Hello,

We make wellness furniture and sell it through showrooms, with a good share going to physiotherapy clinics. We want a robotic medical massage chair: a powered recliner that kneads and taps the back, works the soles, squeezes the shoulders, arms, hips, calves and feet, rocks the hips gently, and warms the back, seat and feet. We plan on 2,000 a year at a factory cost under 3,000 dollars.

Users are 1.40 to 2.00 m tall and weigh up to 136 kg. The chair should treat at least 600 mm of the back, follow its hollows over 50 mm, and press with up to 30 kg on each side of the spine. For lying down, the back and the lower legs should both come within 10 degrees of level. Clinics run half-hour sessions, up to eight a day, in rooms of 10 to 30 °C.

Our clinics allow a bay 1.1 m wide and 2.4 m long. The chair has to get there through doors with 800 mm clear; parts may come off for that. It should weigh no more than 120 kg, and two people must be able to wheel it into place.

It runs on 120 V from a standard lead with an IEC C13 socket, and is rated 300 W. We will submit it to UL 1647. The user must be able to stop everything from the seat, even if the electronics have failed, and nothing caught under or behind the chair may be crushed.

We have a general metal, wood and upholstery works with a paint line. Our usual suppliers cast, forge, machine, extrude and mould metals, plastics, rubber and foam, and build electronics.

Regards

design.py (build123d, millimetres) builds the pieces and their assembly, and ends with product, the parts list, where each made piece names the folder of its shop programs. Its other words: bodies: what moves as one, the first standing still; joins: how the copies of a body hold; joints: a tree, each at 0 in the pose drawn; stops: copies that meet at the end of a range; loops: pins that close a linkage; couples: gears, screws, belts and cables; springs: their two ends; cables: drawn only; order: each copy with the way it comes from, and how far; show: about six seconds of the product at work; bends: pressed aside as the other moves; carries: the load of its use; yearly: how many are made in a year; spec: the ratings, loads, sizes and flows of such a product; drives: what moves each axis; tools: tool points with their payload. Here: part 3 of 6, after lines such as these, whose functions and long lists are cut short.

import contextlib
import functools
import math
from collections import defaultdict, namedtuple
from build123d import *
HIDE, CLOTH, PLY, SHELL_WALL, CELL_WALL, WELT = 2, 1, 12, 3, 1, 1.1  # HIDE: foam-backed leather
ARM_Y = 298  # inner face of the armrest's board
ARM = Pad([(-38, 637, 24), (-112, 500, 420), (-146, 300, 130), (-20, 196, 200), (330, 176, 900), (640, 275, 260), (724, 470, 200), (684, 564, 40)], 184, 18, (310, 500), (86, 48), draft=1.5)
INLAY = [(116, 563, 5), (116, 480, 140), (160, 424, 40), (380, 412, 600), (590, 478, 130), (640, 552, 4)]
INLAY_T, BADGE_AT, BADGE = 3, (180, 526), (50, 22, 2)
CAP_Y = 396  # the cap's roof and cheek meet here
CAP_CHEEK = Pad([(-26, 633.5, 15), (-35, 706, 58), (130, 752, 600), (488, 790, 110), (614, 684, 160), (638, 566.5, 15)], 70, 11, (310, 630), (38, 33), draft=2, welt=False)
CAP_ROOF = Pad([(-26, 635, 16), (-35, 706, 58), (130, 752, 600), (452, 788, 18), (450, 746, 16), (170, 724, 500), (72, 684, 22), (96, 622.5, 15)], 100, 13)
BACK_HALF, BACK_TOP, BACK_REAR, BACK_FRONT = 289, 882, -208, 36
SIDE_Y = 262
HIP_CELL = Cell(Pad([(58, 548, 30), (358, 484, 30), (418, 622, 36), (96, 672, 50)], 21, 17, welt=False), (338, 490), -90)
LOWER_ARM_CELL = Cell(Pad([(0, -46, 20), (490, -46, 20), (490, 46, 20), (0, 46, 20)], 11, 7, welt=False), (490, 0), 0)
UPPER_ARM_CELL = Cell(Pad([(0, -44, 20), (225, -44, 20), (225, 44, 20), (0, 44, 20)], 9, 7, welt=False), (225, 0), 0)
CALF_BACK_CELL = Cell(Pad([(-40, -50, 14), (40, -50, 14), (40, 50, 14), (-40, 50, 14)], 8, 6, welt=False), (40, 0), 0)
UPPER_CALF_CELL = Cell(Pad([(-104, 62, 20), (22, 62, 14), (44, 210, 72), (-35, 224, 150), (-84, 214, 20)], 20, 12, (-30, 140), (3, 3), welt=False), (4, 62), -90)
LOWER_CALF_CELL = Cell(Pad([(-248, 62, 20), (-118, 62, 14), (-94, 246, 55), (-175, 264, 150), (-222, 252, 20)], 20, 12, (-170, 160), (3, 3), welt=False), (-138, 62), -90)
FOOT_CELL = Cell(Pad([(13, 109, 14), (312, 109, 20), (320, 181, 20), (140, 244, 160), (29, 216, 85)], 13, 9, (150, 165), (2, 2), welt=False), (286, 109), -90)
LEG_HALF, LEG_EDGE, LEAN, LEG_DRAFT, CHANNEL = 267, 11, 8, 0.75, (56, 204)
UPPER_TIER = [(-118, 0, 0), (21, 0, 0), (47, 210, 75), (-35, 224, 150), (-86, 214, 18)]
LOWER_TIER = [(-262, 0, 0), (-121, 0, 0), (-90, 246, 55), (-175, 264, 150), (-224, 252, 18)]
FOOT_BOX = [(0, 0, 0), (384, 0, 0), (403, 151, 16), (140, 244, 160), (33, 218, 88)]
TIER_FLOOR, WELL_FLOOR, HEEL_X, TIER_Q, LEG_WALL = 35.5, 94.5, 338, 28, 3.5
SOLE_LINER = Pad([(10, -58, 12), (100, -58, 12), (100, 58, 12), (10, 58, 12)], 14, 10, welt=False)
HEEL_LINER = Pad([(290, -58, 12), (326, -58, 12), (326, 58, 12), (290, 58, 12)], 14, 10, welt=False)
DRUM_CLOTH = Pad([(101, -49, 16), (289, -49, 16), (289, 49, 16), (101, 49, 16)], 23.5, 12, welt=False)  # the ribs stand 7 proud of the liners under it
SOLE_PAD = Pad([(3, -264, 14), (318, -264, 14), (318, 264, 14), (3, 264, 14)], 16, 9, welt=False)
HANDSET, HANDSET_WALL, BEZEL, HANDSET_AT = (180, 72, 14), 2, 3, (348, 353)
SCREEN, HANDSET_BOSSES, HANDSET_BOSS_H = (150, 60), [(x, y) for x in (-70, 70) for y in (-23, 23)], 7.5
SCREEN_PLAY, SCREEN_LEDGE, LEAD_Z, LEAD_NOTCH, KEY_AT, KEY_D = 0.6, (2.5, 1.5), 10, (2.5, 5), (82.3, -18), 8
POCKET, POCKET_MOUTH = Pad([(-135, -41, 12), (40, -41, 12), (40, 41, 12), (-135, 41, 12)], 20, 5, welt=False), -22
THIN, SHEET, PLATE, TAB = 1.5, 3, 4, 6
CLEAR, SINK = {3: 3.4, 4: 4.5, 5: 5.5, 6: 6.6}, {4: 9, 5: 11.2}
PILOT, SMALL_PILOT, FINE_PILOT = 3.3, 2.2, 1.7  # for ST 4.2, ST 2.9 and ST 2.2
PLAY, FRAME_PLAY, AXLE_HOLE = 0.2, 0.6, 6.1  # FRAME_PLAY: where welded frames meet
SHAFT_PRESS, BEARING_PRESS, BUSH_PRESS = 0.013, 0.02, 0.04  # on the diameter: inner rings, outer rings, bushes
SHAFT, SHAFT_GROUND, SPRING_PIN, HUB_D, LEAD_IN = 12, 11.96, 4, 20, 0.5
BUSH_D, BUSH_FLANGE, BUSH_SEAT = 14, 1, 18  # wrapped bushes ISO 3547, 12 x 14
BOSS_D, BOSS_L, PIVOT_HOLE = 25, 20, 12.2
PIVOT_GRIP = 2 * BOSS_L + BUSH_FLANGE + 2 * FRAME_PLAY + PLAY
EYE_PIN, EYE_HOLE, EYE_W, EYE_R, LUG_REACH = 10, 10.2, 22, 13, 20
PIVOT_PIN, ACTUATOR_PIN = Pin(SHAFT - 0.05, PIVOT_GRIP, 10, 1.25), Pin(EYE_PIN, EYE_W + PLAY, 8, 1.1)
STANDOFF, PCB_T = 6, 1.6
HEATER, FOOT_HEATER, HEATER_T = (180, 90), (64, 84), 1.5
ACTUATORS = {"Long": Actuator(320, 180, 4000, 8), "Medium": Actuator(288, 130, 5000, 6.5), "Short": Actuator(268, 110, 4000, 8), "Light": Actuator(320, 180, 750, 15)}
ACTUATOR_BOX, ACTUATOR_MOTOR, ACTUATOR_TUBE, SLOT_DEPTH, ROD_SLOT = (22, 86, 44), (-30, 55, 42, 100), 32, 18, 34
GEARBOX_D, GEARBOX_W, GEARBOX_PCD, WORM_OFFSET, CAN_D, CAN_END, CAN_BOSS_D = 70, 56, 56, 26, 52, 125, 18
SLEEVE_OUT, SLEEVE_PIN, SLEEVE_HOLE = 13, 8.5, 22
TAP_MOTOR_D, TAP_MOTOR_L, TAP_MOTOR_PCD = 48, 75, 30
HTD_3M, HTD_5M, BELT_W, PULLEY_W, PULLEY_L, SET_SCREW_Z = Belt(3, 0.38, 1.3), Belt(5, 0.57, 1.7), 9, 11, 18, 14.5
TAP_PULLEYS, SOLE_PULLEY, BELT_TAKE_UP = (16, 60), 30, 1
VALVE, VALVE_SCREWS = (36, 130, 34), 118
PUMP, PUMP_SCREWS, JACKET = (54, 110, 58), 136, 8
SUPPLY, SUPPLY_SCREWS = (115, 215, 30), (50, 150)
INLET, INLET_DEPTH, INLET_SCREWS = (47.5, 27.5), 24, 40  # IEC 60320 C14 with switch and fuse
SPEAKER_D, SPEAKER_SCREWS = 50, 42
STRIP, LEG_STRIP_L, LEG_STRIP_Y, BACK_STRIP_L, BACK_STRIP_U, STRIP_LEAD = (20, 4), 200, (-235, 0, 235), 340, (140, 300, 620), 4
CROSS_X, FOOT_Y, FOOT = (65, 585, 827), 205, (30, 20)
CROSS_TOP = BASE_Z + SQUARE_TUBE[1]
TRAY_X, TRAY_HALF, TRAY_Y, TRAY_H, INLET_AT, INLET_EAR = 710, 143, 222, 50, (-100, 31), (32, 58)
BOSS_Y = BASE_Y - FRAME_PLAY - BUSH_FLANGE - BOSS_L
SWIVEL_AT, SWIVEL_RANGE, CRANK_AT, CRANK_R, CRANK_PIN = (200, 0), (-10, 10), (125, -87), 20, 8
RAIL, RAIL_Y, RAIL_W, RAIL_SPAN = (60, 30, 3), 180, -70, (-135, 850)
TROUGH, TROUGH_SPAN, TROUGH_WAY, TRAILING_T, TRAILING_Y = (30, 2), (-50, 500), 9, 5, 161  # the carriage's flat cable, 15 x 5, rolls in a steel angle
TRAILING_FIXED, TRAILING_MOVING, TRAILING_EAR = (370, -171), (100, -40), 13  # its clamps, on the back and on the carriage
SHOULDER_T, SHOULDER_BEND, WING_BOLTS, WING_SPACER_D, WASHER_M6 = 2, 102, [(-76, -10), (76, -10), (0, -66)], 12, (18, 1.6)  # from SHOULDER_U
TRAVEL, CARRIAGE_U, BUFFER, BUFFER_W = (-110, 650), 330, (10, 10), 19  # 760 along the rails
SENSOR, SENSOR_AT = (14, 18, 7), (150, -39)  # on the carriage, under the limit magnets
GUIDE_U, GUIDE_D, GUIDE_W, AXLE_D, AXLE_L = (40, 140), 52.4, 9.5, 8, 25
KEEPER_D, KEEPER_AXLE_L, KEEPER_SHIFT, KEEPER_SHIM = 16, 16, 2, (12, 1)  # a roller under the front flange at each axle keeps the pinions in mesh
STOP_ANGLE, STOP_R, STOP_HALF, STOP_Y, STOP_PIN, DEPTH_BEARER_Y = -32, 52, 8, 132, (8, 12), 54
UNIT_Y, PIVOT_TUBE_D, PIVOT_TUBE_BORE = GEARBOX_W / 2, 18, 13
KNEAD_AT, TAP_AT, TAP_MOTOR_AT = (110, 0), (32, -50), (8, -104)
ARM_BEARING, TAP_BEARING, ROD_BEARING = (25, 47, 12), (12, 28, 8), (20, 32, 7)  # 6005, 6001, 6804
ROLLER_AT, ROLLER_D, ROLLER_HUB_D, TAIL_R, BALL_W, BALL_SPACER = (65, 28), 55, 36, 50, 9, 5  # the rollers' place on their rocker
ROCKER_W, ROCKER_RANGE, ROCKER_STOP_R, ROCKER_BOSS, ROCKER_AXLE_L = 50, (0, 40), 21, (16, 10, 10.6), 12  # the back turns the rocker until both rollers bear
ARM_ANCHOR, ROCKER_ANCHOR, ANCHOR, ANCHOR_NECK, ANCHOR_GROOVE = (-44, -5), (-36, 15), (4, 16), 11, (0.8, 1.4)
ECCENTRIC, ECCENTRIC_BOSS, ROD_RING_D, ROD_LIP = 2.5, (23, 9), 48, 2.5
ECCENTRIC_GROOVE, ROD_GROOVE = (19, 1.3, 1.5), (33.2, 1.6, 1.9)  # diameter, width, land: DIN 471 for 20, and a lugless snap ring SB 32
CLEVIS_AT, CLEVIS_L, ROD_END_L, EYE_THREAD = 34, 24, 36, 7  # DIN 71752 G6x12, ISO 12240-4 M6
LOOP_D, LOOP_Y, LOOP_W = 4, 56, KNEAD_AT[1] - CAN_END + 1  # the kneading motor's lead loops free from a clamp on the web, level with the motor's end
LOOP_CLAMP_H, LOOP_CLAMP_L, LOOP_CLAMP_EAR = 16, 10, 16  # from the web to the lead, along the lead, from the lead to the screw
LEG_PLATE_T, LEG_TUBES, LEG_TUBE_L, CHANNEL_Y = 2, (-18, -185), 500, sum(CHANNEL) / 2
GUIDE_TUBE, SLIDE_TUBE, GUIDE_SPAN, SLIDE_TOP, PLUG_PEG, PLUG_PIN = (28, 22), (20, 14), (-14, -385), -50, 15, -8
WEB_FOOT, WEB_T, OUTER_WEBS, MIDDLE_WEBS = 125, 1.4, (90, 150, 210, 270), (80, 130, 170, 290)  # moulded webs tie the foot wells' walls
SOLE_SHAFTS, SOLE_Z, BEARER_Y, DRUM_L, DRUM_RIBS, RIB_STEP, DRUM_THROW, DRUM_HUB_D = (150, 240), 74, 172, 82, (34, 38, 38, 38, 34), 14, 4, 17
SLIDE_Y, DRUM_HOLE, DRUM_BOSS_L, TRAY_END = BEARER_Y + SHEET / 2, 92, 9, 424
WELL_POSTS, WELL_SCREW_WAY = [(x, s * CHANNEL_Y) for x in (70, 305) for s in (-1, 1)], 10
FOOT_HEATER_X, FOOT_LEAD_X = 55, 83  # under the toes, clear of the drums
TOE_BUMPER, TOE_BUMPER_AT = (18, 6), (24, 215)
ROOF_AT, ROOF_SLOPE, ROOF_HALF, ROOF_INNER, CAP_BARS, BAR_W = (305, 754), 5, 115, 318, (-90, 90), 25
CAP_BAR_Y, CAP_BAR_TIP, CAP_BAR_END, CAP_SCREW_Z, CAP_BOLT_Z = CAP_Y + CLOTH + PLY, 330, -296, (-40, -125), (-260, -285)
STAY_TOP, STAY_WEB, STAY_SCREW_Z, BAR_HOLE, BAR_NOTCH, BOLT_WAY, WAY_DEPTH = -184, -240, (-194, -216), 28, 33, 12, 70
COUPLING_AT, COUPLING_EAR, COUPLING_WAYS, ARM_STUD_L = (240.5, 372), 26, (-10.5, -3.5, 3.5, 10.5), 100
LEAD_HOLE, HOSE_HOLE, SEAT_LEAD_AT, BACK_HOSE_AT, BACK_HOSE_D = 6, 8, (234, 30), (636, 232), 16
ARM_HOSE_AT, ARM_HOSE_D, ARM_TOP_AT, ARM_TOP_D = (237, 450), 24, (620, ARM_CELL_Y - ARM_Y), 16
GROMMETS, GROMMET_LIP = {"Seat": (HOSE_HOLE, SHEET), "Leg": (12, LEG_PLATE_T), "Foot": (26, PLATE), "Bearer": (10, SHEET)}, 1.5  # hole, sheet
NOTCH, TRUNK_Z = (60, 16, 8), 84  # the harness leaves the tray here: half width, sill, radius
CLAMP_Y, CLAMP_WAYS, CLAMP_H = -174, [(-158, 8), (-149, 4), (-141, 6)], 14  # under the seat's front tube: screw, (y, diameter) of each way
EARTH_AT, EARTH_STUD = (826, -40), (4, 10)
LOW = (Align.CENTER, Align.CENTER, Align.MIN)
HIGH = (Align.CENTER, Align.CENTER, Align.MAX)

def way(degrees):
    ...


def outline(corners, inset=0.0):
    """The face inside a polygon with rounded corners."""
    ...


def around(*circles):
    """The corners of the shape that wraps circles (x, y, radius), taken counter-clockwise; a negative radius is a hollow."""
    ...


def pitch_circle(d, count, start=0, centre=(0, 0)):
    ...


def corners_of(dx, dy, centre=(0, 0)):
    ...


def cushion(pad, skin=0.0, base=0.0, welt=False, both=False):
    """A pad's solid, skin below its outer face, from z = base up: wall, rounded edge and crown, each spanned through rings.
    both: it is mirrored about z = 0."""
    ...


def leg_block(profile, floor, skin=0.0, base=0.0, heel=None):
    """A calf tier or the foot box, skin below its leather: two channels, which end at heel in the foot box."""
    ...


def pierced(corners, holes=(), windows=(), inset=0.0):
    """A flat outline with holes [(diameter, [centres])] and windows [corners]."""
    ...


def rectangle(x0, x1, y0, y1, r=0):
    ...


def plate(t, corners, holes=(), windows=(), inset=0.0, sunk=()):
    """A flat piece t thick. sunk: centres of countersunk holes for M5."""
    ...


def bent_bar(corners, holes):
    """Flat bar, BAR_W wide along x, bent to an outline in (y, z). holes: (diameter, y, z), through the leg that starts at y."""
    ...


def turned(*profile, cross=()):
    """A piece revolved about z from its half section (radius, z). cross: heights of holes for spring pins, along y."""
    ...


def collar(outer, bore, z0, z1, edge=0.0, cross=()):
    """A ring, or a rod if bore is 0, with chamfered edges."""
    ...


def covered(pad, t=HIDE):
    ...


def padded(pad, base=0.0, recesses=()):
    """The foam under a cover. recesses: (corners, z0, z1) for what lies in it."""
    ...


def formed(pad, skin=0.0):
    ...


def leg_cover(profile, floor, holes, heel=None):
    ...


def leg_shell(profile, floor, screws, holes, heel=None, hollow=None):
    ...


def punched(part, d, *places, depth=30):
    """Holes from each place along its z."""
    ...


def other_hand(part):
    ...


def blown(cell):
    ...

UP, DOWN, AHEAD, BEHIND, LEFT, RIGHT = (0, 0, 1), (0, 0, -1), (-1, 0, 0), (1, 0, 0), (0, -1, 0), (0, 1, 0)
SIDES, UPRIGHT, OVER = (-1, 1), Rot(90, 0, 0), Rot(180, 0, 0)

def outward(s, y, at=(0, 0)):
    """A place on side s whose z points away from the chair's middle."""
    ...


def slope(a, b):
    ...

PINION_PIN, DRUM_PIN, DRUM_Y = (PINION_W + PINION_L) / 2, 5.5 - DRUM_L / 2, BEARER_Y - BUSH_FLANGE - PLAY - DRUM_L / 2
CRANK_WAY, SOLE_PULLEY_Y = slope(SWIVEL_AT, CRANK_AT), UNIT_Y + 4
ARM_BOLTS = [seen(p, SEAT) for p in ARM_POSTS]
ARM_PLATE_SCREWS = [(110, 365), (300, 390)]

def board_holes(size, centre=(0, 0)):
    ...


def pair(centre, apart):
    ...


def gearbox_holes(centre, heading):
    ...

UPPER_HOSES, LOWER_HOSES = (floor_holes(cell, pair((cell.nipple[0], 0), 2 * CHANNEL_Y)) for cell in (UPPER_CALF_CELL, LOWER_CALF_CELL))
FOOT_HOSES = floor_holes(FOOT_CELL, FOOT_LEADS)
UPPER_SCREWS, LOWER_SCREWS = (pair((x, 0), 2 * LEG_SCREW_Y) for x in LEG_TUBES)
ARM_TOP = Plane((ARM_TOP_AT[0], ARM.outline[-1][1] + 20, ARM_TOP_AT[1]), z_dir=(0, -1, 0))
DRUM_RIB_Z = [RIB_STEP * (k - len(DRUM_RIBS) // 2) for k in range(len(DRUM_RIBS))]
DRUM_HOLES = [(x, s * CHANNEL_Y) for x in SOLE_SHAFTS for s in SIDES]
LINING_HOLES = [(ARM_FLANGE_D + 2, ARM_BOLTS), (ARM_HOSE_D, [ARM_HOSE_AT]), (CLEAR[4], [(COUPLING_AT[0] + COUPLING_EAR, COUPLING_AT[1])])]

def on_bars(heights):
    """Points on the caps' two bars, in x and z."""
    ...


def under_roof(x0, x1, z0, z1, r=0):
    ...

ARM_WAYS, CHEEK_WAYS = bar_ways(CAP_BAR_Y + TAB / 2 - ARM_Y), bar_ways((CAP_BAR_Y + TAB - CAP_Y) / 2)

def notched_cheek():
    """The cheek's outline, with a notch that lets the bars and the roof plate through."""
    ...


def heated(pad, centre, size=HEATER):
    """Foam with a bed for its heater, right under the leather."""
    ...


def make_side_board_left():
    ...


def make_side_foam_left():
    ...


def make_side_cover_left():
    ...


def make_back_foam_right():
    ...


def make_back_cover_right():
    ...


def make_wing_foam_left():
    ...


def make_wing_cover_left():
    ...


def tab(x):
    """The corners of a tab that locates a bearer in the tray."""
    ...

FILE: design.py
def make_motor_bearer():
    x = SOLE_SHAFTS[1]
    return plate(SHEET, [(x - 40, 0, 0), *tab(x), (x + 40, 0, 0), (x + 38, SOLE_Z + 30, 20), (x - 38, SOLE_Z + 30, 20)], gearbox_holes((x, SOLE_Z), 90))


def make_sole_shaft():
    pin = DRUM_Y + DRUM_PIN
    return collar(SHAFT_GROUND, 0, -BEARER_Y - 10, BEARER_Y + 10, LEAD_IN, [-pin, -SOLE_PULLEY_Y - SET_SCREW_Z, UNIT_Y + SLEEVE_PIN, pin])


def drum_blank():
    """Ribs stand off centre by turns, so that they knead the sole as the drum turns."""
    with BuildPart() as drum:
        Cylinder(DRUM_HUB_D / 2, DRUM_L)
        with Locations((0, 0, -DRUM_L / 2)):  # boss for the cross pin
            Cylinder(HUB_D / 2, DRUM_BOSS_L, align=LOW)
        for k, (r, z) in enumerate(zip(DRUM_RIBS, DRUM_RIB_Z)):
            with Locations((DRUM_THROW * (-1) ** k, 0, z)):
                add(turned((0, -2.4), (r, -1.1, 1), (r, 1.1, 1), (0, 2.4)))
    return drum.part


def make_sole_drum():
    with BuildPart() as drum:
        add(drum_blank())
        Hole(SHAFT / 2)
        with Locations(Location((0, 0, DRUM_PIN), (90, 0, 0))):
            Cylinder(SPRING_PIN / 2, 2 * HUB_D, mode=Mode.SUBTRACT)
    return drum.part


def well_windows():
    """The openings that the drums work through; they lean with the mould's pull."""
    with BuildPart() as windows:
        with BuildSketch(Plane.XY.offset(WELL_FLOOR - 7)):
            with Locations(*pair((sum(SOLE_SHAFTS) / 2, 0), 2 * CHANNEL_Y)):
                RectangleRounded(SOLE_SHAFTS[1] - SOLE_SHAFTS[0] + 2 * (max(DRUM_RIBS) + DRUM_THROW), DRUM_L + 6, 8)
        extrude(amount=(7 - HIDE) / way(LEAN).X, dir=Vector(UP).rotate(Axis.Y, LEAN))
    return windows.part


def foot_hollow():
    """The room inside the foot shell. Its webs lean with the mould's pull."""
    high, thicker = 130, 130 * math.tan(math.radians(0.55))
    spans = [(x, s * CHANNEL[1], s * LEG_HALF) for x in OUTER_WEBS for s in SIDES] + [(x, -CHANNEL[0], CHANNEL[0]) for x in MIDDLE_WEBS]
    with BuildPart() as hollow:
        add(leg_block(FOOT_BOX, WELL_FLOOR, HIDE + LEG_WALL, -1, HEEL_X))
        for x, y0, y1 in spans:
            with BuildSketch(Plane.XZ.offset(-(y0 + y1) / 2)):
                with Locations(Location((x, WEB_FOOT), -LEAN)):
                    Polygon((-WEB_T / 2, 0), (WEB_T / 2, 0), (WEB_T / 2 + thicker, high), (-WEB_T / 2 - thicker, high), align=None)
            extrude(amount=abs(y1 - y0) / 2, both=True, mode=Mode.SUBTRACT)
        add(well_windows())
    return hollow.part


def make_upper_tier_shell():
    return leg_shell(UPPER_TIER, TIER_FLOOR, UPPER_SCREWS, UPPER_HOSES)


def make_lower_tier_shell():
    return leg_shell(LOWER_TIER, TIER_FLOOR, LOWER_SCREWS, LOWER_HOSES)


def make_foot_shell():
    return leg_shell(FOOT_BOX, WELL_FLOOR, WELL_POSTS, FOOT_HOSES, HEEL_X, foot_hollow())


def make_upper_tier_cover():
    return leg_cover(UPPER_TIER, TIER_FLOOR, UPPER_HOSES)


def make_lower_tier_cover():
    return leg_cover(LOWER_TIER, TIER_FLOOR, LOWER_HOSES)


def make_foot_cover():
    cover = punched(leg_cover(FOOT_BOX, WELL_FLOOR, FOOT_HOSES, HEEL_X), WELL_SCREW_WAY, *[(x, y, WELL_FLOOR - 9) for x, y in WELL_POSTS], depth=16)
    return punched(cover, DRUM_HOLE, *[(x, y, WELL_FLOOR - 9) for x, y in DRUM_HOLES], depth=16)


def make_sole_foam():
    return padded(SOLE_PAD)


def make_sole_cover():
    return covered(SOLE_PAD)


def make_well_foam():
    return punched(heated(SOLE_LINER, (FOOT_HEATER_X, 0), FOOT_HEATER), LEAD_HOLE, (FOOT_LEAD_X, 0))


def make_well_cover():
    return covered(SOLE_LINER)


def make_heel_foam():
    return padded(HEEL_LINER)


def make_heel_cover():
    return covered(HEEL_LINER)


def make_drum_cloth():
    return covered(DRUM_CLOTH, CLOTH)


def make_upper_calf_cell():
    return blown(UPPER_CALF_CELL)


def make_lower_calf_cell():
    return blown(LOWER_CALF_CELL)


def make_calf_back_cell():
    return blown(CALF_BACK_CELL)


def make_foot_cell():
    return blown(FOOT_CELL)


# ================================================================ armrests and handset
def make_arm_board():
    return plate(PLY, ARM.outline, [(CLEAR[6], ARM_BOLTS), (PILOT, ARM_PLATE_SCREWS + on_bars(STAY_SCREW_Z) + LINING_HOLES[2][1]), LINING_HOLES[1]], inset=HIDE + SHELL_WALL + 0.5)


def make_arm_plate():
    return plate(TAB, around(*[(*ARM_BOLTS[k], 16) for k in (0, 2, 3, 1)]), [(6, ARM_BOLTS), (CLEAR[4], ARM_PLATE_SCREWS)])


def make_arm_lining():
    return plate(HIDE, ARM.outline, LINING_HOLES)


def arm_ways(part):
    """The holes for the hoses and the cap's bars, and those under the inlay through which its bolts are driven."""
    part = punched(punched(part, ARM_TOP_D, ARM_TOP), BAR_HOLE, *ARM_WAYS, depth=WAY_DEPTH)
    return punched(part, BOLT_WAY, *on_bars(CAP_BOLT_Z), depth=ARM.depth + 1)


@functools.cache
def make_arm_shell_left():
    return arm_ways(formed(ARM, HIDE))


@functools.cache
def make_arm_cover_left():
    return arm_ways(covered(ARM))


@functools.cache
def make_inlay_left():
    with BuildPart() as inlay:
        extrude(outline(INLAY), amount=ARM.depth + 2 * INLAY_T, dir=(0, 0, 1))
        add(cushion(ARM, -INLAY_T), mode=Mode.INTERSECT)
        add(cushion(ARM), mode=Mode.SUBTRACT)
    return inlay.part


def make_badge():
    with BuildPart() as badge:
        with BuildSketch():
            Ellipse(BADGE[0] / 2, BADGE[1] / 2)
            Ellipse(BADGE[0] / 2 - 7, BADGE[1] / 2 - 3.5, mode=Mode.SUBTRACT)
        extrude(amount=BADGE[2])
    return badge.part


def make_cap_stay():
    """Screwed to the arm's board, it reaches out to a bar of the cap."""
    inner, outer, web = ARM_Y + PLY, CAP_BAR_Y, STAY_WEB
    corners = [(inner, STAY_TOP, 0), (inner, web, 2 * TAB), (outer - TAB, web, TAB), (outer - TAB, CAP_BAR_END, 0), (outer, CAP_BAR_END, 0), (outer, web + TAB, 2 * TAB), (inner + TAB, web + TAB, TAB), (inner + TAB, STAY_TOP, 0)]
    return bent_bar(corners, [(CLEAR[4], inner, z) for z in STAY_SCREW_Z] + [(6, outer - TAB, z) for z in CAP_BOLT_Z])


def make_cap_bar():
    y = CAP_BAR_Y
    corners = [(y, CAP_BAR_END, 0), (y + TAB, CAP_BAR_END, 0), (y + TAB, 0, 2 * TAB), (CAP_BAR_TIP, 0, 0), (CAP_BAR_TIP, -TAB, 0), (y, -TAB, TAB)]
    return bent_bar(corners, [(CLEAR[4], y, z) for z in CAP_SCREW_Z] + [(CLEAR[6], y, z) for z in CAP_BOLT_Z])


def make_roof_plate():
    """It bears the user's hand and the upper arm cell."""
    return plate(SHEET, rectangle(-ROOF_HALF, ROOF_HALF, ROOF_INNER, CAP_Y - 1, 8))


def make_cap_board():
    return plate(PLY, notched_cheek(), [(PILOT, on_bars(CAP_SCREW_Z))], inset=HIDE + 2)


def make_cap_liner():
    return plate(CLOTH, notched_cheek(), inset=HIDE + 0.05)


@functools.cache
def make_cheek_foam_left():
    half, face = BAR_W / 2 + 0.5, CAP_BAR_Y + TAB - CAP_Y
    grooves = [(under_roof(x - half, x + half, STAY_TOP, 0.5), 0, face + 0.3) for x in CAP_BARS]
    return punched(padded(CAP_CHEEK, PLY + CLOTH, grooves), 10, *on_bars(CAP_SCREW_Z), depth=face + 4)


@functools.cache
def make_cheek_cover_left():
    return punched(covered(CAP_CHEEK), BAR_NOTCH, *CHEEK_WAYS, depth=WAY_DEPTH)


@functools.cache
def make_roof_foam_right():
    bars = [(under_roof(x - BAR_W / 2 - 0.5, x + BAR_W / 2 + 0.5, -TAB - 0.3, 1), -1, CAP_Y - CAP_BAR_TIP + 0.5) for x in CAP_BARS]
    return padded(CAP_ROOF, 0, [(under_roof(-ROOF_HALF - 0.5, ROOF_HALF + 0.5, -0.3, SHEET), -1, CAP_Y - ROOF_INNER + 0.5), *bars])


@functools.cache
def make_roof_cover_right():
    return covered(CAP_ROOF)


def make_lower_arm_cell():
    return blown(LOWER_ARM_CELL)


def make_upper_arm_cell():
    return blown(UPPER_ARM_CELL)


def make_hip_cell():
    return blown(HIP_CELL)


def handset_body(skin=0.0):
    long, wide, high = HANDSET
    with BuildPart() as body:
        with BuildSketch(Plane.XY.offset(high)):
            RectangleRounded(long - 2 * skin, wide - 2 * skin, 7 - skin)
        extrude(amount=skin - high, taper=1.5)
    return body.part


def lead_notch(top):
    half, sill = LEAD_NOTCH
    wide = half + (top - sill) / 20
    return [(-half, sill, 2), (half, sill, 2), (wide, top, 0), (-wide, top, 0)]

def make_handset_case():
    long, _, high = HANDSET
    with BuildPart() as case:
        add(handset_body())
        add(handset_body(HANDSET_WALL), mode=Mode.SUBTRACT)
        with Locations(*[(x, y, HANDSET_WALL) for x, y in HANDSET_BOSSES]):
            Cone(2.7, 2.5, HANDSET_BOSS_H - HANDSET_WALL, align=LOW)
            Cylinder(FINE_PILOT / 2, high, align=LOW, mode=Mode.SUBTRACT)
        with BuildSketch(Plane.YZ.offset(long / 2)):  # notch for the lead
            add(outline(lead_notch(high + 1)))
        extrude(amount=-2 * HANDSET_WALL, mode=Mode.SUBTRACT)
    return case.part


def make_handset_bezel():
    """Two ledges carry the screen, and locate the bezel in the case."""
    (lap, t), outer = SCREEN_LEDGE, HANDSET[1] / 2 - HANDSET_WALL - PLAY
    inner = SCREEN[1] / 2 - lap
    with BuildPart() as bezel:
        with BuildSketch():
            RectangleRounded(*HANDSET[:2], 7)
            RectangleRounded(SCREEN[0] + SCREEN_PLAY, SCREEN[1] + SCREEN_PLAY, 2, mode=Mode.SUBTRACT)
            with Locations(KEY_AT):
                Circle((KEY_D + PLAY) / 2, mode=Mode.SUBTRACT)
        extrude(amount=BEZEL)
        fillet(bezel.faces().sort_by(Axis.Z)[-1].outer_wire().edges(), 1.5)
        with Locations(*pair((0, 0), outer + inner)):
            Box(SCREEN[0] - 6, outer - inner, t, align=HIGH)
    return bezel.part


def make_handset_pocket():
    with BuildPart() as pocket:
        add(covered(POCKET))
        split(bisect_by=Plane.YZ.offset(POCKET_MOUTH), keep=Keep.BOTTOM)
    return pocket.part


# ================================================================ the other hand
def make_side_board_right():
    return other_hand(make_side_board_left())


def make_side_foam_right():
    return other_hand(make_side_foam_left())


def make_side_cover_right():
    return other_hand(make_side_cover_left())


def make_back_foam_left():
    return other_hand(make_back_foam_right())


def make_back_cover_left():
    return other_hand(make_back_cover_right())


def make_wing_foam_right():
    return other_hand(make_wing_foam_left())


def make_wing_cover_right():
    return other_hand(make_wing_cover_left())


def make_arm_shell_right():
    return other_hand(make_arm_shell_left())


def make_arm_cover_right():
    return other_hand(make_arm_cover_left())


def make_inlay_right():
    return other_hand(make_inlay_left())


def make_cheek_foam_right():
    return other_hand(make_cheek_foam_left())


def make_cheek_cover_right():
    return other_hand(make_cheek_cover_left())


def make_roof_foam_left():
    return other_hand(make_roof_foam_right())


def make_roof_cover_left():
    return other_hand(make_roof_cover_right())


# ================================================================ bought parts
def screw(d, length, head, high, socket=0.0, dome=0.0, point=0.6):
    """Head on z = 0, shank down; socket: across flats of the key."""
    with BuildPart() as piece:
        add(turned((0, -length), (d / 2 - min(point, d / 2 - 0.4), -length), (d / 2, point - length), (d / 2, 0), (head / 2, 0), (head / 2, high, dome), (0, high)))
        with BuildSketch(Plane.XY.offset(high)):
            if socket:
                RegularPolygon(socket / 2, 6, major_radius=False)
            else:
                Rectangle(head / 2, d / 5)
                Rectangle(d / 5, head / 2)
        extrude(amount=-high / 2, mode=Mode.SUBTRACT)
    return piece.part


def sunk_screw(d, length, socket):
    with BuildPart() as piece:
        add(turned((0, -length), (d / 2 - 0.5, -length), (d / 2, 0.5 - length), (d / 2, -0.62 * d), (1.12 * d, 0), (0, 0)))
        with BuildSketch():
            RegularPolygon(socket / 2, 6, major_radius=False)
        extrude(amount=-d / 2.5, mode=Mode.SUBTRACT)
    return piece.part


def make_screw_m3():
    return screw(3, 5, 5.6, 2.4, dome=1.3, point=0.36)


def make_long_screw_m4():
    return screw(4, 12, 7.6, 2.2, 2.5, 1.9)


def make_screw_m4():
    return screw(4, 10, 7.6, 2.2, 2.5, 1.9)


def make_motor_screw():
    return screw(4, 8, 7.6, 2.2, 2.5, 1.9)


def make_short_screw_m4():
    return screw(4, 6, 7.6, 2.2, 2.5, 1.9)


def make_screw_m5():
    return screw(5, 10, 9.5, 2.75, 3, 2.4)


def make_tail_screw():
    return screw(6, 25, 10.5, 3.3, 4, 2.8)


def make_screw_m6():
    return screw(6, 12, 10.5, 3.3, 4, 2.8)


def make_wing_bolt():
    return screw(6, 55, 10, 6, 5, 0.6)


def make_arm_stud():
    return collar(6, 0, -ARM_STUD_L, 0, LEAD_IN)


def make_wing_spacer():
    return collar(WING_SPACER_D, CLEAR[6], 0, BACK_HALF - SIDE_Y - PLY)


def make_washer_m6():
    return collar(WASHER_M6[0], 6.4, 0, WASHER_M6[1])


def make_sunk_screw_m3():
    return sunk_screw(3, 8, 2)


def make_tier_bolt():
    return sunk_screw(4, 45, 2.5)


def make_sunk_screw_m4():
    return sunk_screw(4, 10, 2.5)


def make_sunk_screw_m5():
    return sunk_screw(5, 20, 3)


def make_tapping_screw():
    return screw(4.2, 13, 8, 3.4, dome=1.8, point=3.3)


def make_long_tapping_screw():
    return screw(4.2, 16, 8, 3.4, dome=1.8, point=3.3)


def make_small_tapping_screw():
    return screw(2.9, 9.5, 5.5, 2.3, dome=1.2, point=2.3)


def make_handset_screw():
    return screw(2.2, 6.5, 4.2, 1.83, dome=0.9, point=1.76)


def shoulder_screw(long):
    """ISO 7379; the shoulder stands on z = 0."""
    with BuildPart() as piece:
        add(turned((0, -11), (2.4, -11), (3, -10.4), (3, 0), (AXLE_D / 2, 0), (AXLE_D / 2, long), (6.5, long), (6.5, long + 5.5, 0.5), (0, long + 5.5)))
        with BuildSketch(Plane.XY.offset(long + 5.5)):
            RegularPolygon(2, 6, major_radius=False)
        extrude(amount=-3, mode=Mode.SUBTRACT)
    return piece.part


def make_axle_screw():
    return shoulder_screw(AXLE_L)


def make_rocker_screw():
    return shoulder_screw(ROCKER_AXLE_L)


def make_keeper_screw():
    return shoulder_screw(KEEPER_AXLE_L)


def make_keeper_shim():
    return collar(KEEPER_SHIM[0], AXLE_HOLE, 0, KEEPER_SHIM[1])


def lock_nut(d, flats, steel, high):
    """ISO 10511: a hexagon that is steel high, and the collar with its nylon ring."""
    with BuildPart() as nut:
        with BuildSketch():
            RegularPolygon(flats / 2, 6, major_radius=False)
        extrude(amount=steel)
        with Locations((0, 0, steel)):
            Cone(0.47 * flats, 0.4 * flats, high - steel, align=LOW)
        Cylinder(d / 2, high, align=LOW, mode=Mode.SUBTRACT)
    return nut.part


def make_lock_nut_m3():
    return lock_nut(3, 5.5, 2.4, 4)


def make_lock_nut_m4():
    return lock_nut(4, 7, 3.2, 5)


def make_lock_nut_m6():
    return lock_nut(6, 10, 5.2, 7)


def make_weld_nut():
    with BuildPart() as nut:
        with BuildSketch():
            RegularPolygon(3.75, 6, major_radius=False)
            Circle(1.5, mode=Mode.SUBTRACT)
        extrude(amount=3)
    return nut.part


def make_washer_m4():
    return collar(9, 4.3, 0, 0.8)


def make_standoff():
    with BuildPart() as piece:
        with BuildSketch():
            RegularPolygon(2.75, 6, major_radius=False)
        extrude(amount=STANDOFF)
        Cylinder(1.5, 6, align=HIGH)
        with Locations((0, 0, STANDOFF)):
            Hole(1.5, 4.5)
    return piece.part


def open_ring(groove, outer, t, gap):
    """A retaining ring, open toward -x."""
    with BuildPart() as clip:
        with BuildSketch():
            Circle(outer / 2)
            Circle(groove / 2, mode=Mode.SUBTRACT)
            Rectangle(outer, gap, align=(Align.MAX, Align.CENTER), mode=Mode.SUBTRACT)
        extrude(amount=t)
    return clip.part


def make_pivot_clip():
    return open_ring(10, 20, 1.2, 8.3)


def make_actuator_clip():
    return open_ring(8, 16, 1, 6.5)


def make_hub_circlip():
    return open_ring(23.9, 29.5, 1.2, 3)


def make_eccentric_circlip():
    return open_ring(ECCENTRIC_GROOVE[0], 23.5, 1.2, 3)


def make_rod_snap_ring():
    return open_ring(ROD_GROOVE[0] - 2 * 2.3, ROD_GROOVE[0], 1.5, 7)


def make_spring_pin():
    return collar(SPRING_PIN, 2.4, -10, 10)


def make_short_spring_pin():
    return collar(SPRING_PIN, 2.4, -8, 8)


def make_crank_pin():
    return collar(CRANK_PIN, 0, 0, 12, 0.5)


def make_stop_pin():
    return collar(STOP_PIN[0], 0, 0, STOP_PIN[1], LEAD_IN)


def make_spring_anchor():
    r, long, (deep, wide) = ANCHOR[0] / 2, ANCHOR[1], ANCHOR_GROOVE
    low, high = ANCHOR_NECK - wide / 2, ANCHOR_NECK + wide / 2
    return turned((0, 0), (r - 0.4, 0), (r, 0.4), (r, low), (r - deep, low), (r - deep, high), (r, high), (r, long), (0, long))


def flanged_bush(bore, outer, length, flange):
    """The flange stands on z = 0."""
    a, b = bore / 2 + 0.02, (outer + BUSH_PRESS) / 2
    return turned((a, BUSH_FLANGE - length), (b, BUSH_FLANGE - length), (b, 0), (flange / 2, 0), (flange / 2, BUSH_FLANGE), (a, BUSH_FLANGE))


def make_pivot_bush():
    return flanged_bush(SHAFT, BUSH_D, 12, 20)


def make_shaft_bush():
    return flanged_bush(SHAFT, BUSH_D, 9, 20)


def grommet(hole, t):
    """For a sheet t thick that lies on z = 0."""
    r, lip = hole / 2, GROMMET_LIP
    return turned((r - lip, -lip), (r + lip, -lip, 0.8), (r + lip, 0), (r, 0), (r, t), (r + lip, t), (r + lip, t + lip, 0.8), (r - lip, t + lip))


def make_seat_grommet():
    return grommet(*GROMMETS["Seat"])


def make_leg_grommet():
    return grommet(*GROMMETS["Leg"])


def make_foot_grommet():
    return grommet(*GROMMETS["Foot"])


def make_bearer_grommet():
    return grommet(*GROMMETS["Bearer"])


def make_harness_grommet():
    """It slides down into the tray's notch; y is up from the tray's underside."""
    (half, sill, r), z = NOTCH, TRUNK_Z - CROSS_TOP
    shape, window = [(-half - PLAY, sill, r), (half + PLAY, sill, r), (half + PLAY, TRAY_H - 4, 1), (-half - PLAY, TRAY_H - 4, 1)], rectangle(6 - half, half - 6, z - 5, z + 6, 4)
    with BuildPart() as block:
        extrude(pierced(shape, windows=[window]), amount=THIN, dir=UP)
        for face, out in ((0, DOWN), (THIN, UP)):
            extrude(Pos(0, 0, face) * pierced(shape, windows=[window], inset=-2 * GROMMET_LIP), amount=GROMMET_LIP, dir=out)
    return block.part


def make_cable_clamp():
    """It hangs under z = 0 by a screw at the origin, and relieves the runs that bend with the legrest."""
    end = CLAMP_WAYS[-1][0] - CLAMP_Y + 6
    with BuildPart() as clamp:
        with BuildSketch(Plane.YZ):
            add(pierced([(-7, 0, 0), (-7, -SHEET, 1), (8, -SHEET, 1), (8, -CLAMP_H, 4), (end, -CLAMP_H, 4), (end, 0, 0)], [(d, [(y - CLAMP_Y, -CLAMP_H / 2)]) for y, d in CLAMP_WAYS]))
        extrude(amount=7, both=True)
        Hole(CLEAR[4] / 2)
    return clamp.part


def make_tube_cap():
    r, rib = GUIDE_TUBE[0] / 2, GUIDE_TUBE[1] / 2 + 0.25
    ribs = [p for z in (-9, -5) for p in ((rib - 1.5, z - 1.5), (rib, z - 0.5), (rib, z), (rib - 1.5, z))]
    return turned((0, 0), (rib - 3, 0), (rib - 3, -10.5), *ribs, (rib - 1.5, 0), (r, 0), (r, 3, 2), (0, 3))


def make_rocker_bush():
    return flanged_bush(AXLE_D, ROCKER_BOSS[1], 9.5, 15)


def make_trailing_clamp():
    """It stands on a wall at z = 0; the flat cable runs through it along x."""
    half, middle = TRAILING_T / 2 + 2, RAIL_Y - TROUGH[1] - TRAILING_Y
    with BuildPart() as clamp:
        with BuildSketch(Plane.YZ):
            add(pierced([(-half, 0, 0), (TRAILING_EAR + 6, 0, 0), (TRAILING_EAR + 6, SHEET, 1), (half, SHEET, 1), (half, middle + 11, 2), (-half, middle + 11, 2)],
                        windows=[rectangle(-TRAILING_T / 2, TRAILING_T / 2, middle - 8.5, middle + 8.5, 2)]))
        extrude(amount=7, both=True)
        with Locations((0, TRAILING_EAR, SHEET)):
            Hole(CLEAR[4] / 2, SHEET)
    return clamp.part


def make_loop_clamp():
    """It stands on a wall at z = 0; the lead runs through it along x."""
    half, end = LOOP_D / 2 + 3, LOOP_CLAMP_EAR + 6
    with BuildPart() as clamp:
        with BuildSketch(Plane.YZ):
            add(pierced([(-half, 0, 0), (end, 0, 0), (end, SHEET, 1), (half, SHEET, 1), (half, LOOP_CLAMP_H + half, 4), (-half, LOOP_CLAMP_H + half, 4)], [(LOOP_D, [(0, LOOP_CLAMP_H)])]))
        extrude(amount=LOOP_CLAMP_L / 2, both=True)
        with Locations((0, LOOP_CLAMP_EAR, SHEET)):
            Hole(CLEAR[4] / 2, SHEET)
    return clamp.part


def make_arm_coupling():
    """Both halves, plugged together; hoses and lead run through it along y."""
    with BuildPart() as block:
        add(plate(SHEET, rectangle(-17, COUPLING_EAR + 7, -8, 8, 3), [(CLEAR[4], [(COUPLING_EAR, 0)])]))
        with BuildSketch(Plane.XZ):
            add(pierced(rectangle(-17, 17, 1, 29, 3), [(6, [(x, 22) for x in COUPLING_WAYS])]))
        extrude(amount=14, both=True)
    return block.part


def make_lead_grip():
    """It is moulded on the handset's lead, and its flanges sit either side of the case's wall."""
    wall, top = HANDSET[0] / 2, HANDSET[2]
    with BuildPart() as grip:
        with BuildSketch(Plane.YZ.offset(wall - HANDSET_WALL - 0.3)):
            add(outline(lead_notch(top)))
        extrude(amount=HANDSET_WALL + 0.3)
        for x in (wall - HANDSET_WALL - 1.8, wall):
            with BuildSketch(Plane.YZ.offset(x)):
                add(outline(rectangle(-5, 5, LEAD_NOTCH[1] - 1.5, top, 1.5)))
            extrude(amount=1.5)
        with Locations(Plane.YZ.offset(wall) * Pos(0, LEAD_Z)):
            Cone(3.6, 2.8, 12, align=LOW)
            Cylinder(2, 30, mode=Mode.SUBTRACT)
    return grip.part


def make_stop_key():
    """Its collar lies on z = 0."""
    r = KEY_D / 2
    return turned((0, -10), (r - LEAD_IN, -10), (r, LEAD_IN - 10), (r, 0), (r + 1, 0), (r + 1, 0.8), (r - 0.5, 0.8), (r - 0.5, 2, 0.8), (0, 2))


def make_key_nut():
    return collar(KEY_D + 2.5, KEY_D, 0, 2)


def pressure_strip(long):
    with BuildPart() as strip:
        with BuildSketch(Plane.YZ):
            add(outline([(-STRIP[0] / 2, 0, 0), (STRIP[0] / 2, 0, 0), (STRIP[0] / 2, STRIP[1], 3), (-STRIP[0] / 2, STRIP[1], 3)]))
        extrude(amount=long / 2, both=True)
    return strip.part


def make_leg_strip():
    return pressure_strip(LEG_STRIP_L)


def make_back_strip():
    return pressure_strip(BACK_STRIP_L)


def race(bearing, outer):
    bore, outside, width = bearing
    split_at = bore + (outside - bore) * 0.32
    return collar(outside, split_at + 0.1, 0, width) if outer else collar(split_at, bore, 0, width)


def make_arm_bearing_inner():
    return race(ARM_BEARING, False)


def make_arm_bearing_outer():
    return race(ARM_BEARING, True)


def make_tap_bearing_inner():
    return race(TAP_BEARING, False)


def make_tap_bearing_outer():
    return race(TAP_BEARING, True)


def make_rod_bearing_inner():
    return race(ROD_BEARING, False)


def make_rod_bearing_outer():
    return race(ROD_BEARING, True)


def make_clevis_eye():
    """Along x from the connecting ring's centre; the pin runs along y."""
    seat, flat = ROD_RING_D / 2, 5.9
    with BuildPart() as eye:
        with Locations(Plane.YZ.offset(seat)):
            Cylinder(3, EYE_THREAD, align=HIGH)
            Cylinder(4.5, 2, align=LOW)
        with BuildSketch(Plane.XZ):
            add(pierced([(seat + 2, -4, 0), (CLEVIS_AT + 6, -6, 5), (CLEVIS_AT + 6, 6, 5), (seat + 2, 4, 0)], [(6.05, [(CLEVIS_AT, 0)])]))
        extrude(amount=flat / 2, both=True)
    return eye.part


def make_clevis():
    with BuildPart() as fork:
        with BuildSketch(Plane.XZ):
            add(outline([(-7, -6, 5.5), (CLEVIS_L, -6, 0), (CLEVIS_L, 6, 0), (-7, 6, 5.5)]))
        extrude(amount=6, both=True)
        Box(24, 6.1, 14, mode=Mode.SUBTRACT)
        Cylinder(3, 12, rotation=(90, 0, 0))  # its pin
        with Locations(Plane.YZ.offset(12)):
            Cylinder(3, CLEVIS_L, align=LOW, mode=Mode.SUBTRACT)
    return fork.part


def make_rod_end():
    with BuildPart() as head:
        Cylinder(10, 6.75)
        with Locations(Plane.YZ):
            Cylinder(3, ROD_END_L, align=HIGH)
        Sphere(6.4, mode=Mode.SUBTRACT)
    return head.part


def make_rod_end_ball():
    with BuildPart() as ball:
        Sphere(6.35)
        Box(20, 20, BALL_W, mode=Mode.INTERSECT)
        Hole(3)
    return ball.part


def make_ball_spacer():
    return collar(8.5, 6.2, 0, BALL_SPACER)


def actuator_eye(depth):
    """The slot and pin hole that both ends of an actuator have, about the origin."""
    return [Box(60, TAB + 2 * PLAY, 2 * depth, mode=Mode.PRIVATE), Cylinder(EYE_HOLE / 2, 60, rotation=(90, 0, 0), mode=Mode.PRIVATE)]


@functools.cache
def actuator_drive():
    """The rear pin is the origin and the rod points up; the motor lies across, along y."""
    (low, high, wide), (x, z, can, end) = ACTUATOR_BOX, ACTUATOR_MOTOR
    with BuildPart() as drive:
        with BuildSketch(Plane.XZ):
            add(outline([(17, low, 4), (17, high, 4), (x - can / 2 - 1, high, 30), (x - can / 2 - 1, low, 30)]))
        extrude(amount=wide / 2, both=True)
        with BuildSketch(Plane.XZ):
            add(outline([(-12, low, 0), (-12, -12, 11), (12, -12, 11), (12, low, 0)]))
        extrude(amount=EYE_W / 2, both=True)
        with Locations(outward(1, wide / 2, (x, z))):
            add(turned((0, 0), (can / 2, 0), (can / 2, end - wide / 2, 5), (0, end - wide / 2)))
        add(actuator_eye(SLOT_DEPTH), mode=Mode.SUBTRACT)
    return drive.part


def actuator_tube(size):
    return collar(ACTUATOR_TUBE, EYE_W + 0.2, ACTUATOR_BOX[1], ACTUATORS[size].shut - ROD_SLOT - 6)


def actuator_rod(size):
    end = ACTUATOR_BOX[1] - ACTUATORS[size].shut
    with BuildPart() as rod:
        add(turned((0, end), (EYE_W / 2, end), (EYE_W / 2, 9), (EYE_W / 2 - 3, 12), (0, 12)))
        add(actuator_eye(ROD_SLOT), mode=Mode.SUBTRACT)
    return rod.part


def make_long_actuator_drive():
    return actuator_drive()


def make_long_actuator_tube():
    return actuator_tube("Long")


def make_long_actuator_rod():
    return actuator_rod("Long")


def make_medium_actuator_drive():
    return actuator_drive()


def make_medium_actuator_tube():
    return actuator_tube("Medium")


def make_medium_actuator_rod():
    return actuator_rod("Medium")


def make_short_actuator_drive():
    return actuator_drive()


def make_short_actuator_tube():
    return actuator_tube("Short")


def make_short_actuator_rod():
    return actuator_rod("Short")


def make_light_actuator_drive():
    return actuator_drive()


def make_light_actuator_tube():
    return actuator_tube("Light")


def make_light_actuator_rod():
    return actuator_rod("Light")


GEARBOX_SCREWS = pitch_circle(GEARBOX_PCD, 3, 180)


def make_gearmotor():
    """Its faces lie on z = 0 and below; the motor points along x."""
    with BuildPart() as motor:
        Cylinder(GEARBOX_D / 2, GEARBOX_W, align=HIGH)
        with Locations(Plane.YZ * Pos(-WORM_OFFSET, -GEARBOX_W / 2)):
            add(turned((0, -24), (11, -24, 3), (11, 26), (CAN_D / 2, 36), (CAN_D / 2, CAN_END - 4, 4), (CAN_BOSS_D / 2, CAN_END - 4), (CAN_BOSS_D / 2, CAN_END), (0, CAN_END)))
        Hole(HUB_D / 2 + 0.05)
        with Locations(*[(x, y, z) for x, y in GEARBOX_SCREWS for z in (-5, 5 - GEARBOX_W)]):
            Cylinder(2.5, 10, mode=Mode.SUBTRACT)
    return motor.part


def make_gearmotor_sleeve():
    return collar(HUB_D, SHAFT + 0.03, -GEARBOX_W, SLEEVE_OUT, cross=[SLEEVE_PIN])


def make_tapping_motor():
    with BuildPart() as motor:
        add(turned((3.05, -30), (3.05, 2), (6.5, 2), (6.5, 0), (TAP_MOTOR_D / 2, 0), (TAP_MOTOR_D / 2, -TAP_MOTOR_L, 3), (0, -TAP_MOTOR_L), (0, -30)))
        with Locations(*pitch_circle(TAP_MOTOR_PCD, 2)):
            Cylinder(2, 6, align=HIGH, mode=Mode.SUBTRACT)
    return motor.part


def make_tapping_motor_shaft():
    return collar(6, 0, -30, SHEET + 1 + PULLEY_L, 0.4)


def rim_radius(count, kind):
    return count * kind.pitch / math.pi / 2 - kind.inside


def pulley(count, bore, hub, kind=HTD_3M, pinned=False):
    """Teeth from z = 0 between flanges, then the hub with its set screw or cross pin."""
    r = rim_radius(count, kind)
    with BuildPart() as wheel:
        add(turned((bore / 2, 0), (r + 2.5, 0), (r + 2.5, 0.8), (r, 0.8), (r, PULLEY_W - 0.8), (r + 2.5, PULLEY_W - 0.8), (r + 2.5, PULLEY_W), (hub / 2, PULLEY_W), (hub / 2, PULLEY_L), (bore / 2, PULLEY_L),
                   cross=[SET_SCREW_Z] * pinned))
        if not pinned:
            with Locations(Plane.YZ * Pos(0, SET_SCREW_Z)):
                Cylinder(2, hub, align=LOW, mode=Mode.SUBTRACT)
    return wheel.part


def make_set_screw():
    with BuildPart() as piece:
        add(turned((0, -5), (1.25, -5), (2, -4.25), (2, 0), (0, 0)))
        with BuildSketch():
            RegularPolygon(1, 6, major_radius=False)
        extrude(amount=-2, mode=Mode.SUBTRACT)
    return piece.part


def make_motor_pulley():
    return pulley(TAP_PULLEYS[0], 6, 14)


def make_tapping_pulley():
    return pulley(TAP_PULLEYS[1], SHAFT, 28)


def make_sole_pulley():
    return pulley(SOLE_PULLEY, SHAFT, 22, HTD_5M, pinned=True)


def belt(counts, apart, kind=HTD_3M):
    """Round two pulleys on the x axis, the first at the origin."""
    a, b = (rim_radius(c, kind) for c in counts)
    wrap = math.degrees(math.acos((a - b) / apart))
    with BuildPart() as loop:
        with BuildSketch():
            for grow, mode in ((kind.back, Mode.ADD), (0, Mode.SUBTRACT)):
                p, q = ([Vector(x, 0) + way(t) * (r + grow) for t in turns] for x, r, turns in ((0, a, (wrap, 180, -wrap)), (apart, b, (-wrap, 0, wrap))))
                add(Face(Wire([Edge.make_three_point_arc(*p), Edge.make_line(p[2], q[0]), Edge.make_three_point_arc(*q), Edge.make_line(q[2], p[0])])), mode=mode)
        extrude(amount=BELT_W, dir=(0, 0, 1))
    return loop.part


def make_tapping_belt():
    return belt(TAP_PULLEYS, math.dist(TAP_MOTOR_AT, TAP_AT))


def make_sole_belt():
    return belt((SOLE_PULLEY, SOLE_PULLEY), SOLE_SHAFTS[1] - SOLE_SHAFTS[0], HTD_5M)


def make_buffer():
    return turned((0, -10), (2, -10), (2, 0), (BUFFER[0] / 2, 0), (BUFFER[0] / 2, BUFFER[1], 1), (0, BUFFER[1]))


def make_limit_magnet():
    return collar(6, 0, 0, 3, 0.15)


def make_limit_sensor():
    return plate(SENSOR[1], rectangle(-SENSOR[0] / 2, SENSOR[0] / 2, -SENSOR[2] / 2, SENSOR[2] / 2, 1))


def make_rubber_foot():
    return turned((2.3, 0), (FOOT[0] / 2, 0), (FOOT[0] / 2 - 2, FOOT[1], 2), (5, FOOT[1]), (5, 6), (2.3, 6))


def make_toe_bumper():
    return turned((0, 0), (TOE_BUMPER[0] / 2, 0), (TOE_BUMPER[0] / 2 - 1, TOE_BUMPER[1], 3), (0, TOE_BUMPER[1]))


def footed(size, screws):
    """The flange that a pump or valve bank stands on."""
    return plate(SHEET, rectangle(-size[0] / 2, size[0] / 2, -screws / 2 - 6, screws / 2 + 6, 4), [(CLEAR[4], pair((0, 0), screws))])


def make_air_pump():
    with BuildPart() as pump:
        add(footed(PUMP, PUMP_SCREWS))
        with BuildSketch(Plane.XZ):
            add(outline(rectangle(-PUMP[0] / 2, PUMP[0] / 2, SHEET, PUMP[2], 8)))
        extrude(amount=PUMP[1] / 2, both=True)
        with Locations(outward(-1, PUMP[1] / 2, (-14, 36))):
            Cylinder(4, 12, align=LOW)
    return pump.part


def make_valve_bank():
    with BuildPart() as bank:
        add(footed(VALVE, VALVE_SCREWS))
        with Locations((-6, 0, SHEET)):
            Box(VALVE[0] - 14, 100, 14, align=LOW)
        with Locations(*[(-6, 16 * k - 40, SHEET + 14) for k in range(6)]):
            Cylinder(7, VALVE[2] - SHEET - 14, align=LOW)
        with Locations(*[Plane.YZ.offset(5) * Pos(16 * k - 40, 10) for k in range(6)]):
            Cylinder(2.5, 12, align=LOW)
        with Locations(Plane.YZ.offset(-17) * Pos(0, 10)):  # inlet
            Cylinder(3, 8, align=HIGH)
    return bank.part


def make_power_supply():
    with BuildPart() as supply:
        Box(*SUPPLY, align=LOW)
        with Locations((0, SUPPLY[1] / 2, SUPPLY[2])):  # terminal strip
            Box(SUPPLY[0] - 16, 30, 24, mode=Mode.SUBTRACT)
        with Locations((0, -45, SUPPLY[2])):  # fan
            Cylinder(29, 3, mode=Mode.SUBTRACT)
        with Locations(*corners_of(*SUPPLY_SCREWS)):
            Cylinder(2, 6, align=LOW, mode=Mode.SUBTRACT)
    return supply.part


def make_mains_inlet():
    with BuildPart() as inlet:
        x, y = INLET[0] / 2 + 2, INLET[1] / 2 + 2
        add(plate(SHEET, [(-x, -y, 2), (0, -INLET_SCREWS / 2 - 6, 12), (x, -y, 2), (x, y, 2), (0, INLET_SCREWS / 2 + 6, 12), (-x, y, 2)]))
        with Locations(*[(a, b, SHEET) for a, b in pair((0, 0), INLET_SCREWS)]):
            CounterSinkHole(CLEAR[3] / 2, 1.12 * 3, counter_sink_angle=90)
        with BuildSketch():
            RectangleRounded(INLET[0] - 0.6, INLET[1] - 0.6, 2)
        extrude(amount=-INLET_DEPTH)
        with Locations((-10, 0, SHEET)):
            Box(24, 18, 30, mode=Mode.SUBTRACT)
        with Locations((14, 0, SHEET)):  # rocker
            Box(12, 19, 3, align=LOW)
    return inlet.part


def make_earth_stud():
    d, long = EARTH_STUD
    return turned((0, 0), (d / 2 + 0.75, 0), (d / 2 + 0.75, 0.8), (d / 2, 0.8), (d / 2, long), (0, long))


def make_ring_terminal():
    return plate(0.8, [(-4, -4, 3.5), (14, -2.5, 1), (14, 2.5, 1), (-4, 4, 3.5)], [(4.3, [(0, 0)])])


def make_speaker():
    with BuildPart() as speaker:
        add(plate(1, rectangle(-26.5, 26.5, -26.5, 26.5, 5), [(CLEAR[3], corners_of(SPEAKER_SCREWS, SPEAKER_SCREWS))]))
        add(turned((0, 1), (SPEAKER_D / 2 - 1, 1), (14, 12), (16, 12), (16, 22), (0, 22)))
    return speaker.part

def heating_pad(size):
    return plate(HEATER_T, rectangle(-size[0] / 2, size[0] / 2, -size[1] / 2, size[1] / 2, 6))


def make_heater():
    return heating_pad(HEATER)


def make_foot_heater():
    return heating_pad(FOOT_HEATER)


def make_touchscreen():
    return plate(BEZEL, rectangle(-SCREEN[0] / 2, SCREEN[0] / 2, -SCREEN[1] / 2, SCREEN[1] / 2, 2), inset=0.1)


# ================================================================ where each copy goes, in the order of assembly
places, bodies, joins, order, joints, loops = defaultdict(list), {"base": []}, [], [], [], []
benches = [order]


def toward(place, direction):
    return Vector((place * Pos(*direction)).position - place.position).normalized()


def step(names, come, travel, beyond=()):
    """beyond: further moves of the way out, where one straight move doesn't clear the chair."""
    moves = [list(Vector(come) * travel), *map(list, beyond)]
    benches[-1].append({"put": names, **({"path": moves} if beyond else {"from": list(come), "travel": travel})})


def named(piece, body, spot):
    places[piece].append(spot)
    bodies.setdefault(body, []).append(name := f"{piece}-{len(places[piece])}")
    return name


def join(ones, others, how):
    """Joins copy to copy; a single copy on either side is joined to all on the other."""
    joins.extend([ones[k % len(ones)], others[k % len(others)], how] for k in range(max(len(ones), len(others))))


def fit(piece, body, *spots, come=UP, travel=40, beyond=(), **held):
    """Puts copies in, one a step. come: a tuple in the piece's coordinates, or a Vector in the chair's. held: join=copies."""
    names = [named(piece, body, spot) for spot in spots]
    for name, spot in zip(names, spots):
        step([name], come if isinstance(come, Vector) else toward(spot, come), travel, beyond)
    for how, others in held.items():
        join(names, others, how)
    return names


def fit_unit(parts, come, travel=60, beyond=()):
    """Puts in the parts (piece, body, spot) of one bought unit."""
    names = [named(*part) for part in parts]
    step(names, come, travel, beyond)
    return [[name] for name in names]


@contextlib.contextmanager
def aside(name, come, travel):
    """What is fitted inside is built on a bench first, then put in as one."""
    benches.append([])
    yield
    order.append({"group": name, "steps": benches.pop()})
    step(["@" + name], come, travel)


def joint(name, kind, on, moves, place, axis=RIGHT, span=None):
    joints.append({"name": name, "type": kind, "on": on, "moves": moves, "at": list(place.position), "axis": list(toward(place, axis)), **({"range": list(span)} if span else {})})


def on(place, points, z=0.0):
    return [place * Pos(x, y, z) for x, y in points]


def spindle(place, s, y, at, heading=0):
    """A place on a shaft along y; its x points along heading, as seen in (x, z)."""
    return place * outward(s, y, at) * Rot(0, 0, -s * heading)


def hand(s):
    return "left" if s < 0 else "right"


def lock_nuts(d, body, *spots):
    """Each under a face that looks down from its spot."""
    fit(f"Lock nut M{d}", body, *[spot * OVER for spot in spots], travel=12)


def cross_pin(body, place, z, *through, come=DOWN, piece="Spring pin"):
    pin = fit(piece, body, place * Pos(0, 0, z) * UPRIGHT, come=come, travel=32)
    for copies in through:
        join(pin, copies, "press")


def clipped(kind, body, place, grip, slot, clip_turn=0, beyond=()):
    fit(f"{kind} pin", body, place, travel=grip + (9 if kind == "Pivot" else 6), beyond=beyond)
    fit(f"{kind} clip", body, place * Pos(0, 0, -grip - slot) * Rot(0, 0, clip_turn), come=BEHIND, travel=16)


def gearmotor(body, shaft_body, place, turn=0, travel=30, beyond=()):
    return fit_unit([("Gearmotor", body, place), ("Gearmotor sleeve", shaft_body, place * Rot(0, 0, turn))], toward(place, DOWN), travel, beyond)


def gearbox_screws(body, place):
    fit("Screw M5", body, *on(place, GEARBOX_SCREWS, SHEET), travel=14)


def wheel(name, body, place):
    with aside(name, toward(place, UP), 30):
        hub = fit("Roller hub", body, place * Pos(0, 0, AXLE_L / 2))
        fit("Roller tyre", body, place * Pos(0, 0, AXLE_L / 2), press=hub)
    fit("Axle screw", body, place)
    lock_nuts(6, body, place * Pos(0, 0, -PLATE))


def mount_board(piece, body, place, size, thin=False):
    fit("Standoff", body, *on(place, board_holes(size)), travel=12)
    if thin:
        lock_nuts(3, body, *on(place, board_holes(size), -THIN))
    fit(piece, body, place * Pos(0, 0, STANDOFF), travel=20)
    fit("Screw M3", body, *on(place, board_holes(size), STANDOFF + PCB_T), travel=10)


def mount_valves(body, place, screw="Tapping screw"):
    fit("Valve bank", body, place)
    fit(screw, body, *on(place, pair((0, 0), VALVE_SCREWS), SHEET), travel=16)


def mount_pulley(piece, body, place, bore):
    pulley = fit(piece, body, place, travel=50)
    fit("Set screw", body, place * Plane.YZ.offset(bore / 2 + 5).location * Pos(0, SET_SCREW_Z), travel=12)
    return pulley


def upholster(name, side, body, place, base=None, heater=None, **held):
    """Foam, glued to base, and the cover that is drawn over it. heater: (piece, its place on the foam)."""
    foam = fit(f"{name} foam {side}".strip(), body, place, travel=90, **({"glue": base} if base else {}))
    if heater:
        fit(heater[0], body, place * heater[1], glue=foam)
    return fit(f"{name} cover {side}".strip(), body, place, travel=110, glue=foam, **held)


def actuator(name, size, place, y, foot, head, flip, links, come, beyond=(), pin_way=()):
    """Hangs an actuator between two lugs. links: the bodies of its foot's lug and its head's lug."""
    owners = links[0], f"{name} case", f"{name} rod", links[1]
    case = cases[name] = place * Pos(foot[0], y, foot[1]) * Rot(0, 90 - slope(foot, head), 0) * Rot(0, 0, 180 * flip)
    rod, (short, stroke, *_) = case * Pos(0, 0, math.dist(foot, head)), ACTUATORS[size]
    drive, _, ram = fit_unit([(f"{size} actuator drive", owners[1], case), (f"{size} actuator tube", owners[1], case), (f"{size} actuator rod", owners[2], rod)], toward(case, come), beyond=beyond)
    for end, body, turn, out in ((case, owners[0], -90, ()), (rod, owners[3], 90, pin_way)):
        clipped("Actuator", body, end * outward(1, EYE_W / 2 + PLAY / 2), EYE_W + PLAY, 1.05, turn, out)
    out = math.dist(foot, head) - short
    joint(f"{name} actuator", "hinge", owners[0], owners[1], case)
    joint(f"{name} stroke", "slide", owners[1], owners[2], case, UP, (-out, stroke - out))
    loops.append({"between": [owners[2], owners[3]], "at": list(rod.position), "axis": list(RIGHT)})
    return drive + ram


def sleeves(body, place, plates):
    fit("Pivot sleeve", body, *[place * outward(s, BOSS_Y - BUSH_FLANGE - FRAME_PLAY - BOSS_L) for s in SIDES], weld=plates)


def pivot_pins(body, place, beyond):
    for s in SIDES:
        clipped("Pivot", body, place * outward(-s, BOSS_L + BUSH_FLANGE + FRAME_PLAY + PLAY / 2 - BOSS_Y), PIVOT_GRIP, PIVOT_PIN.clip - 0.025, 90 * s, beyond)
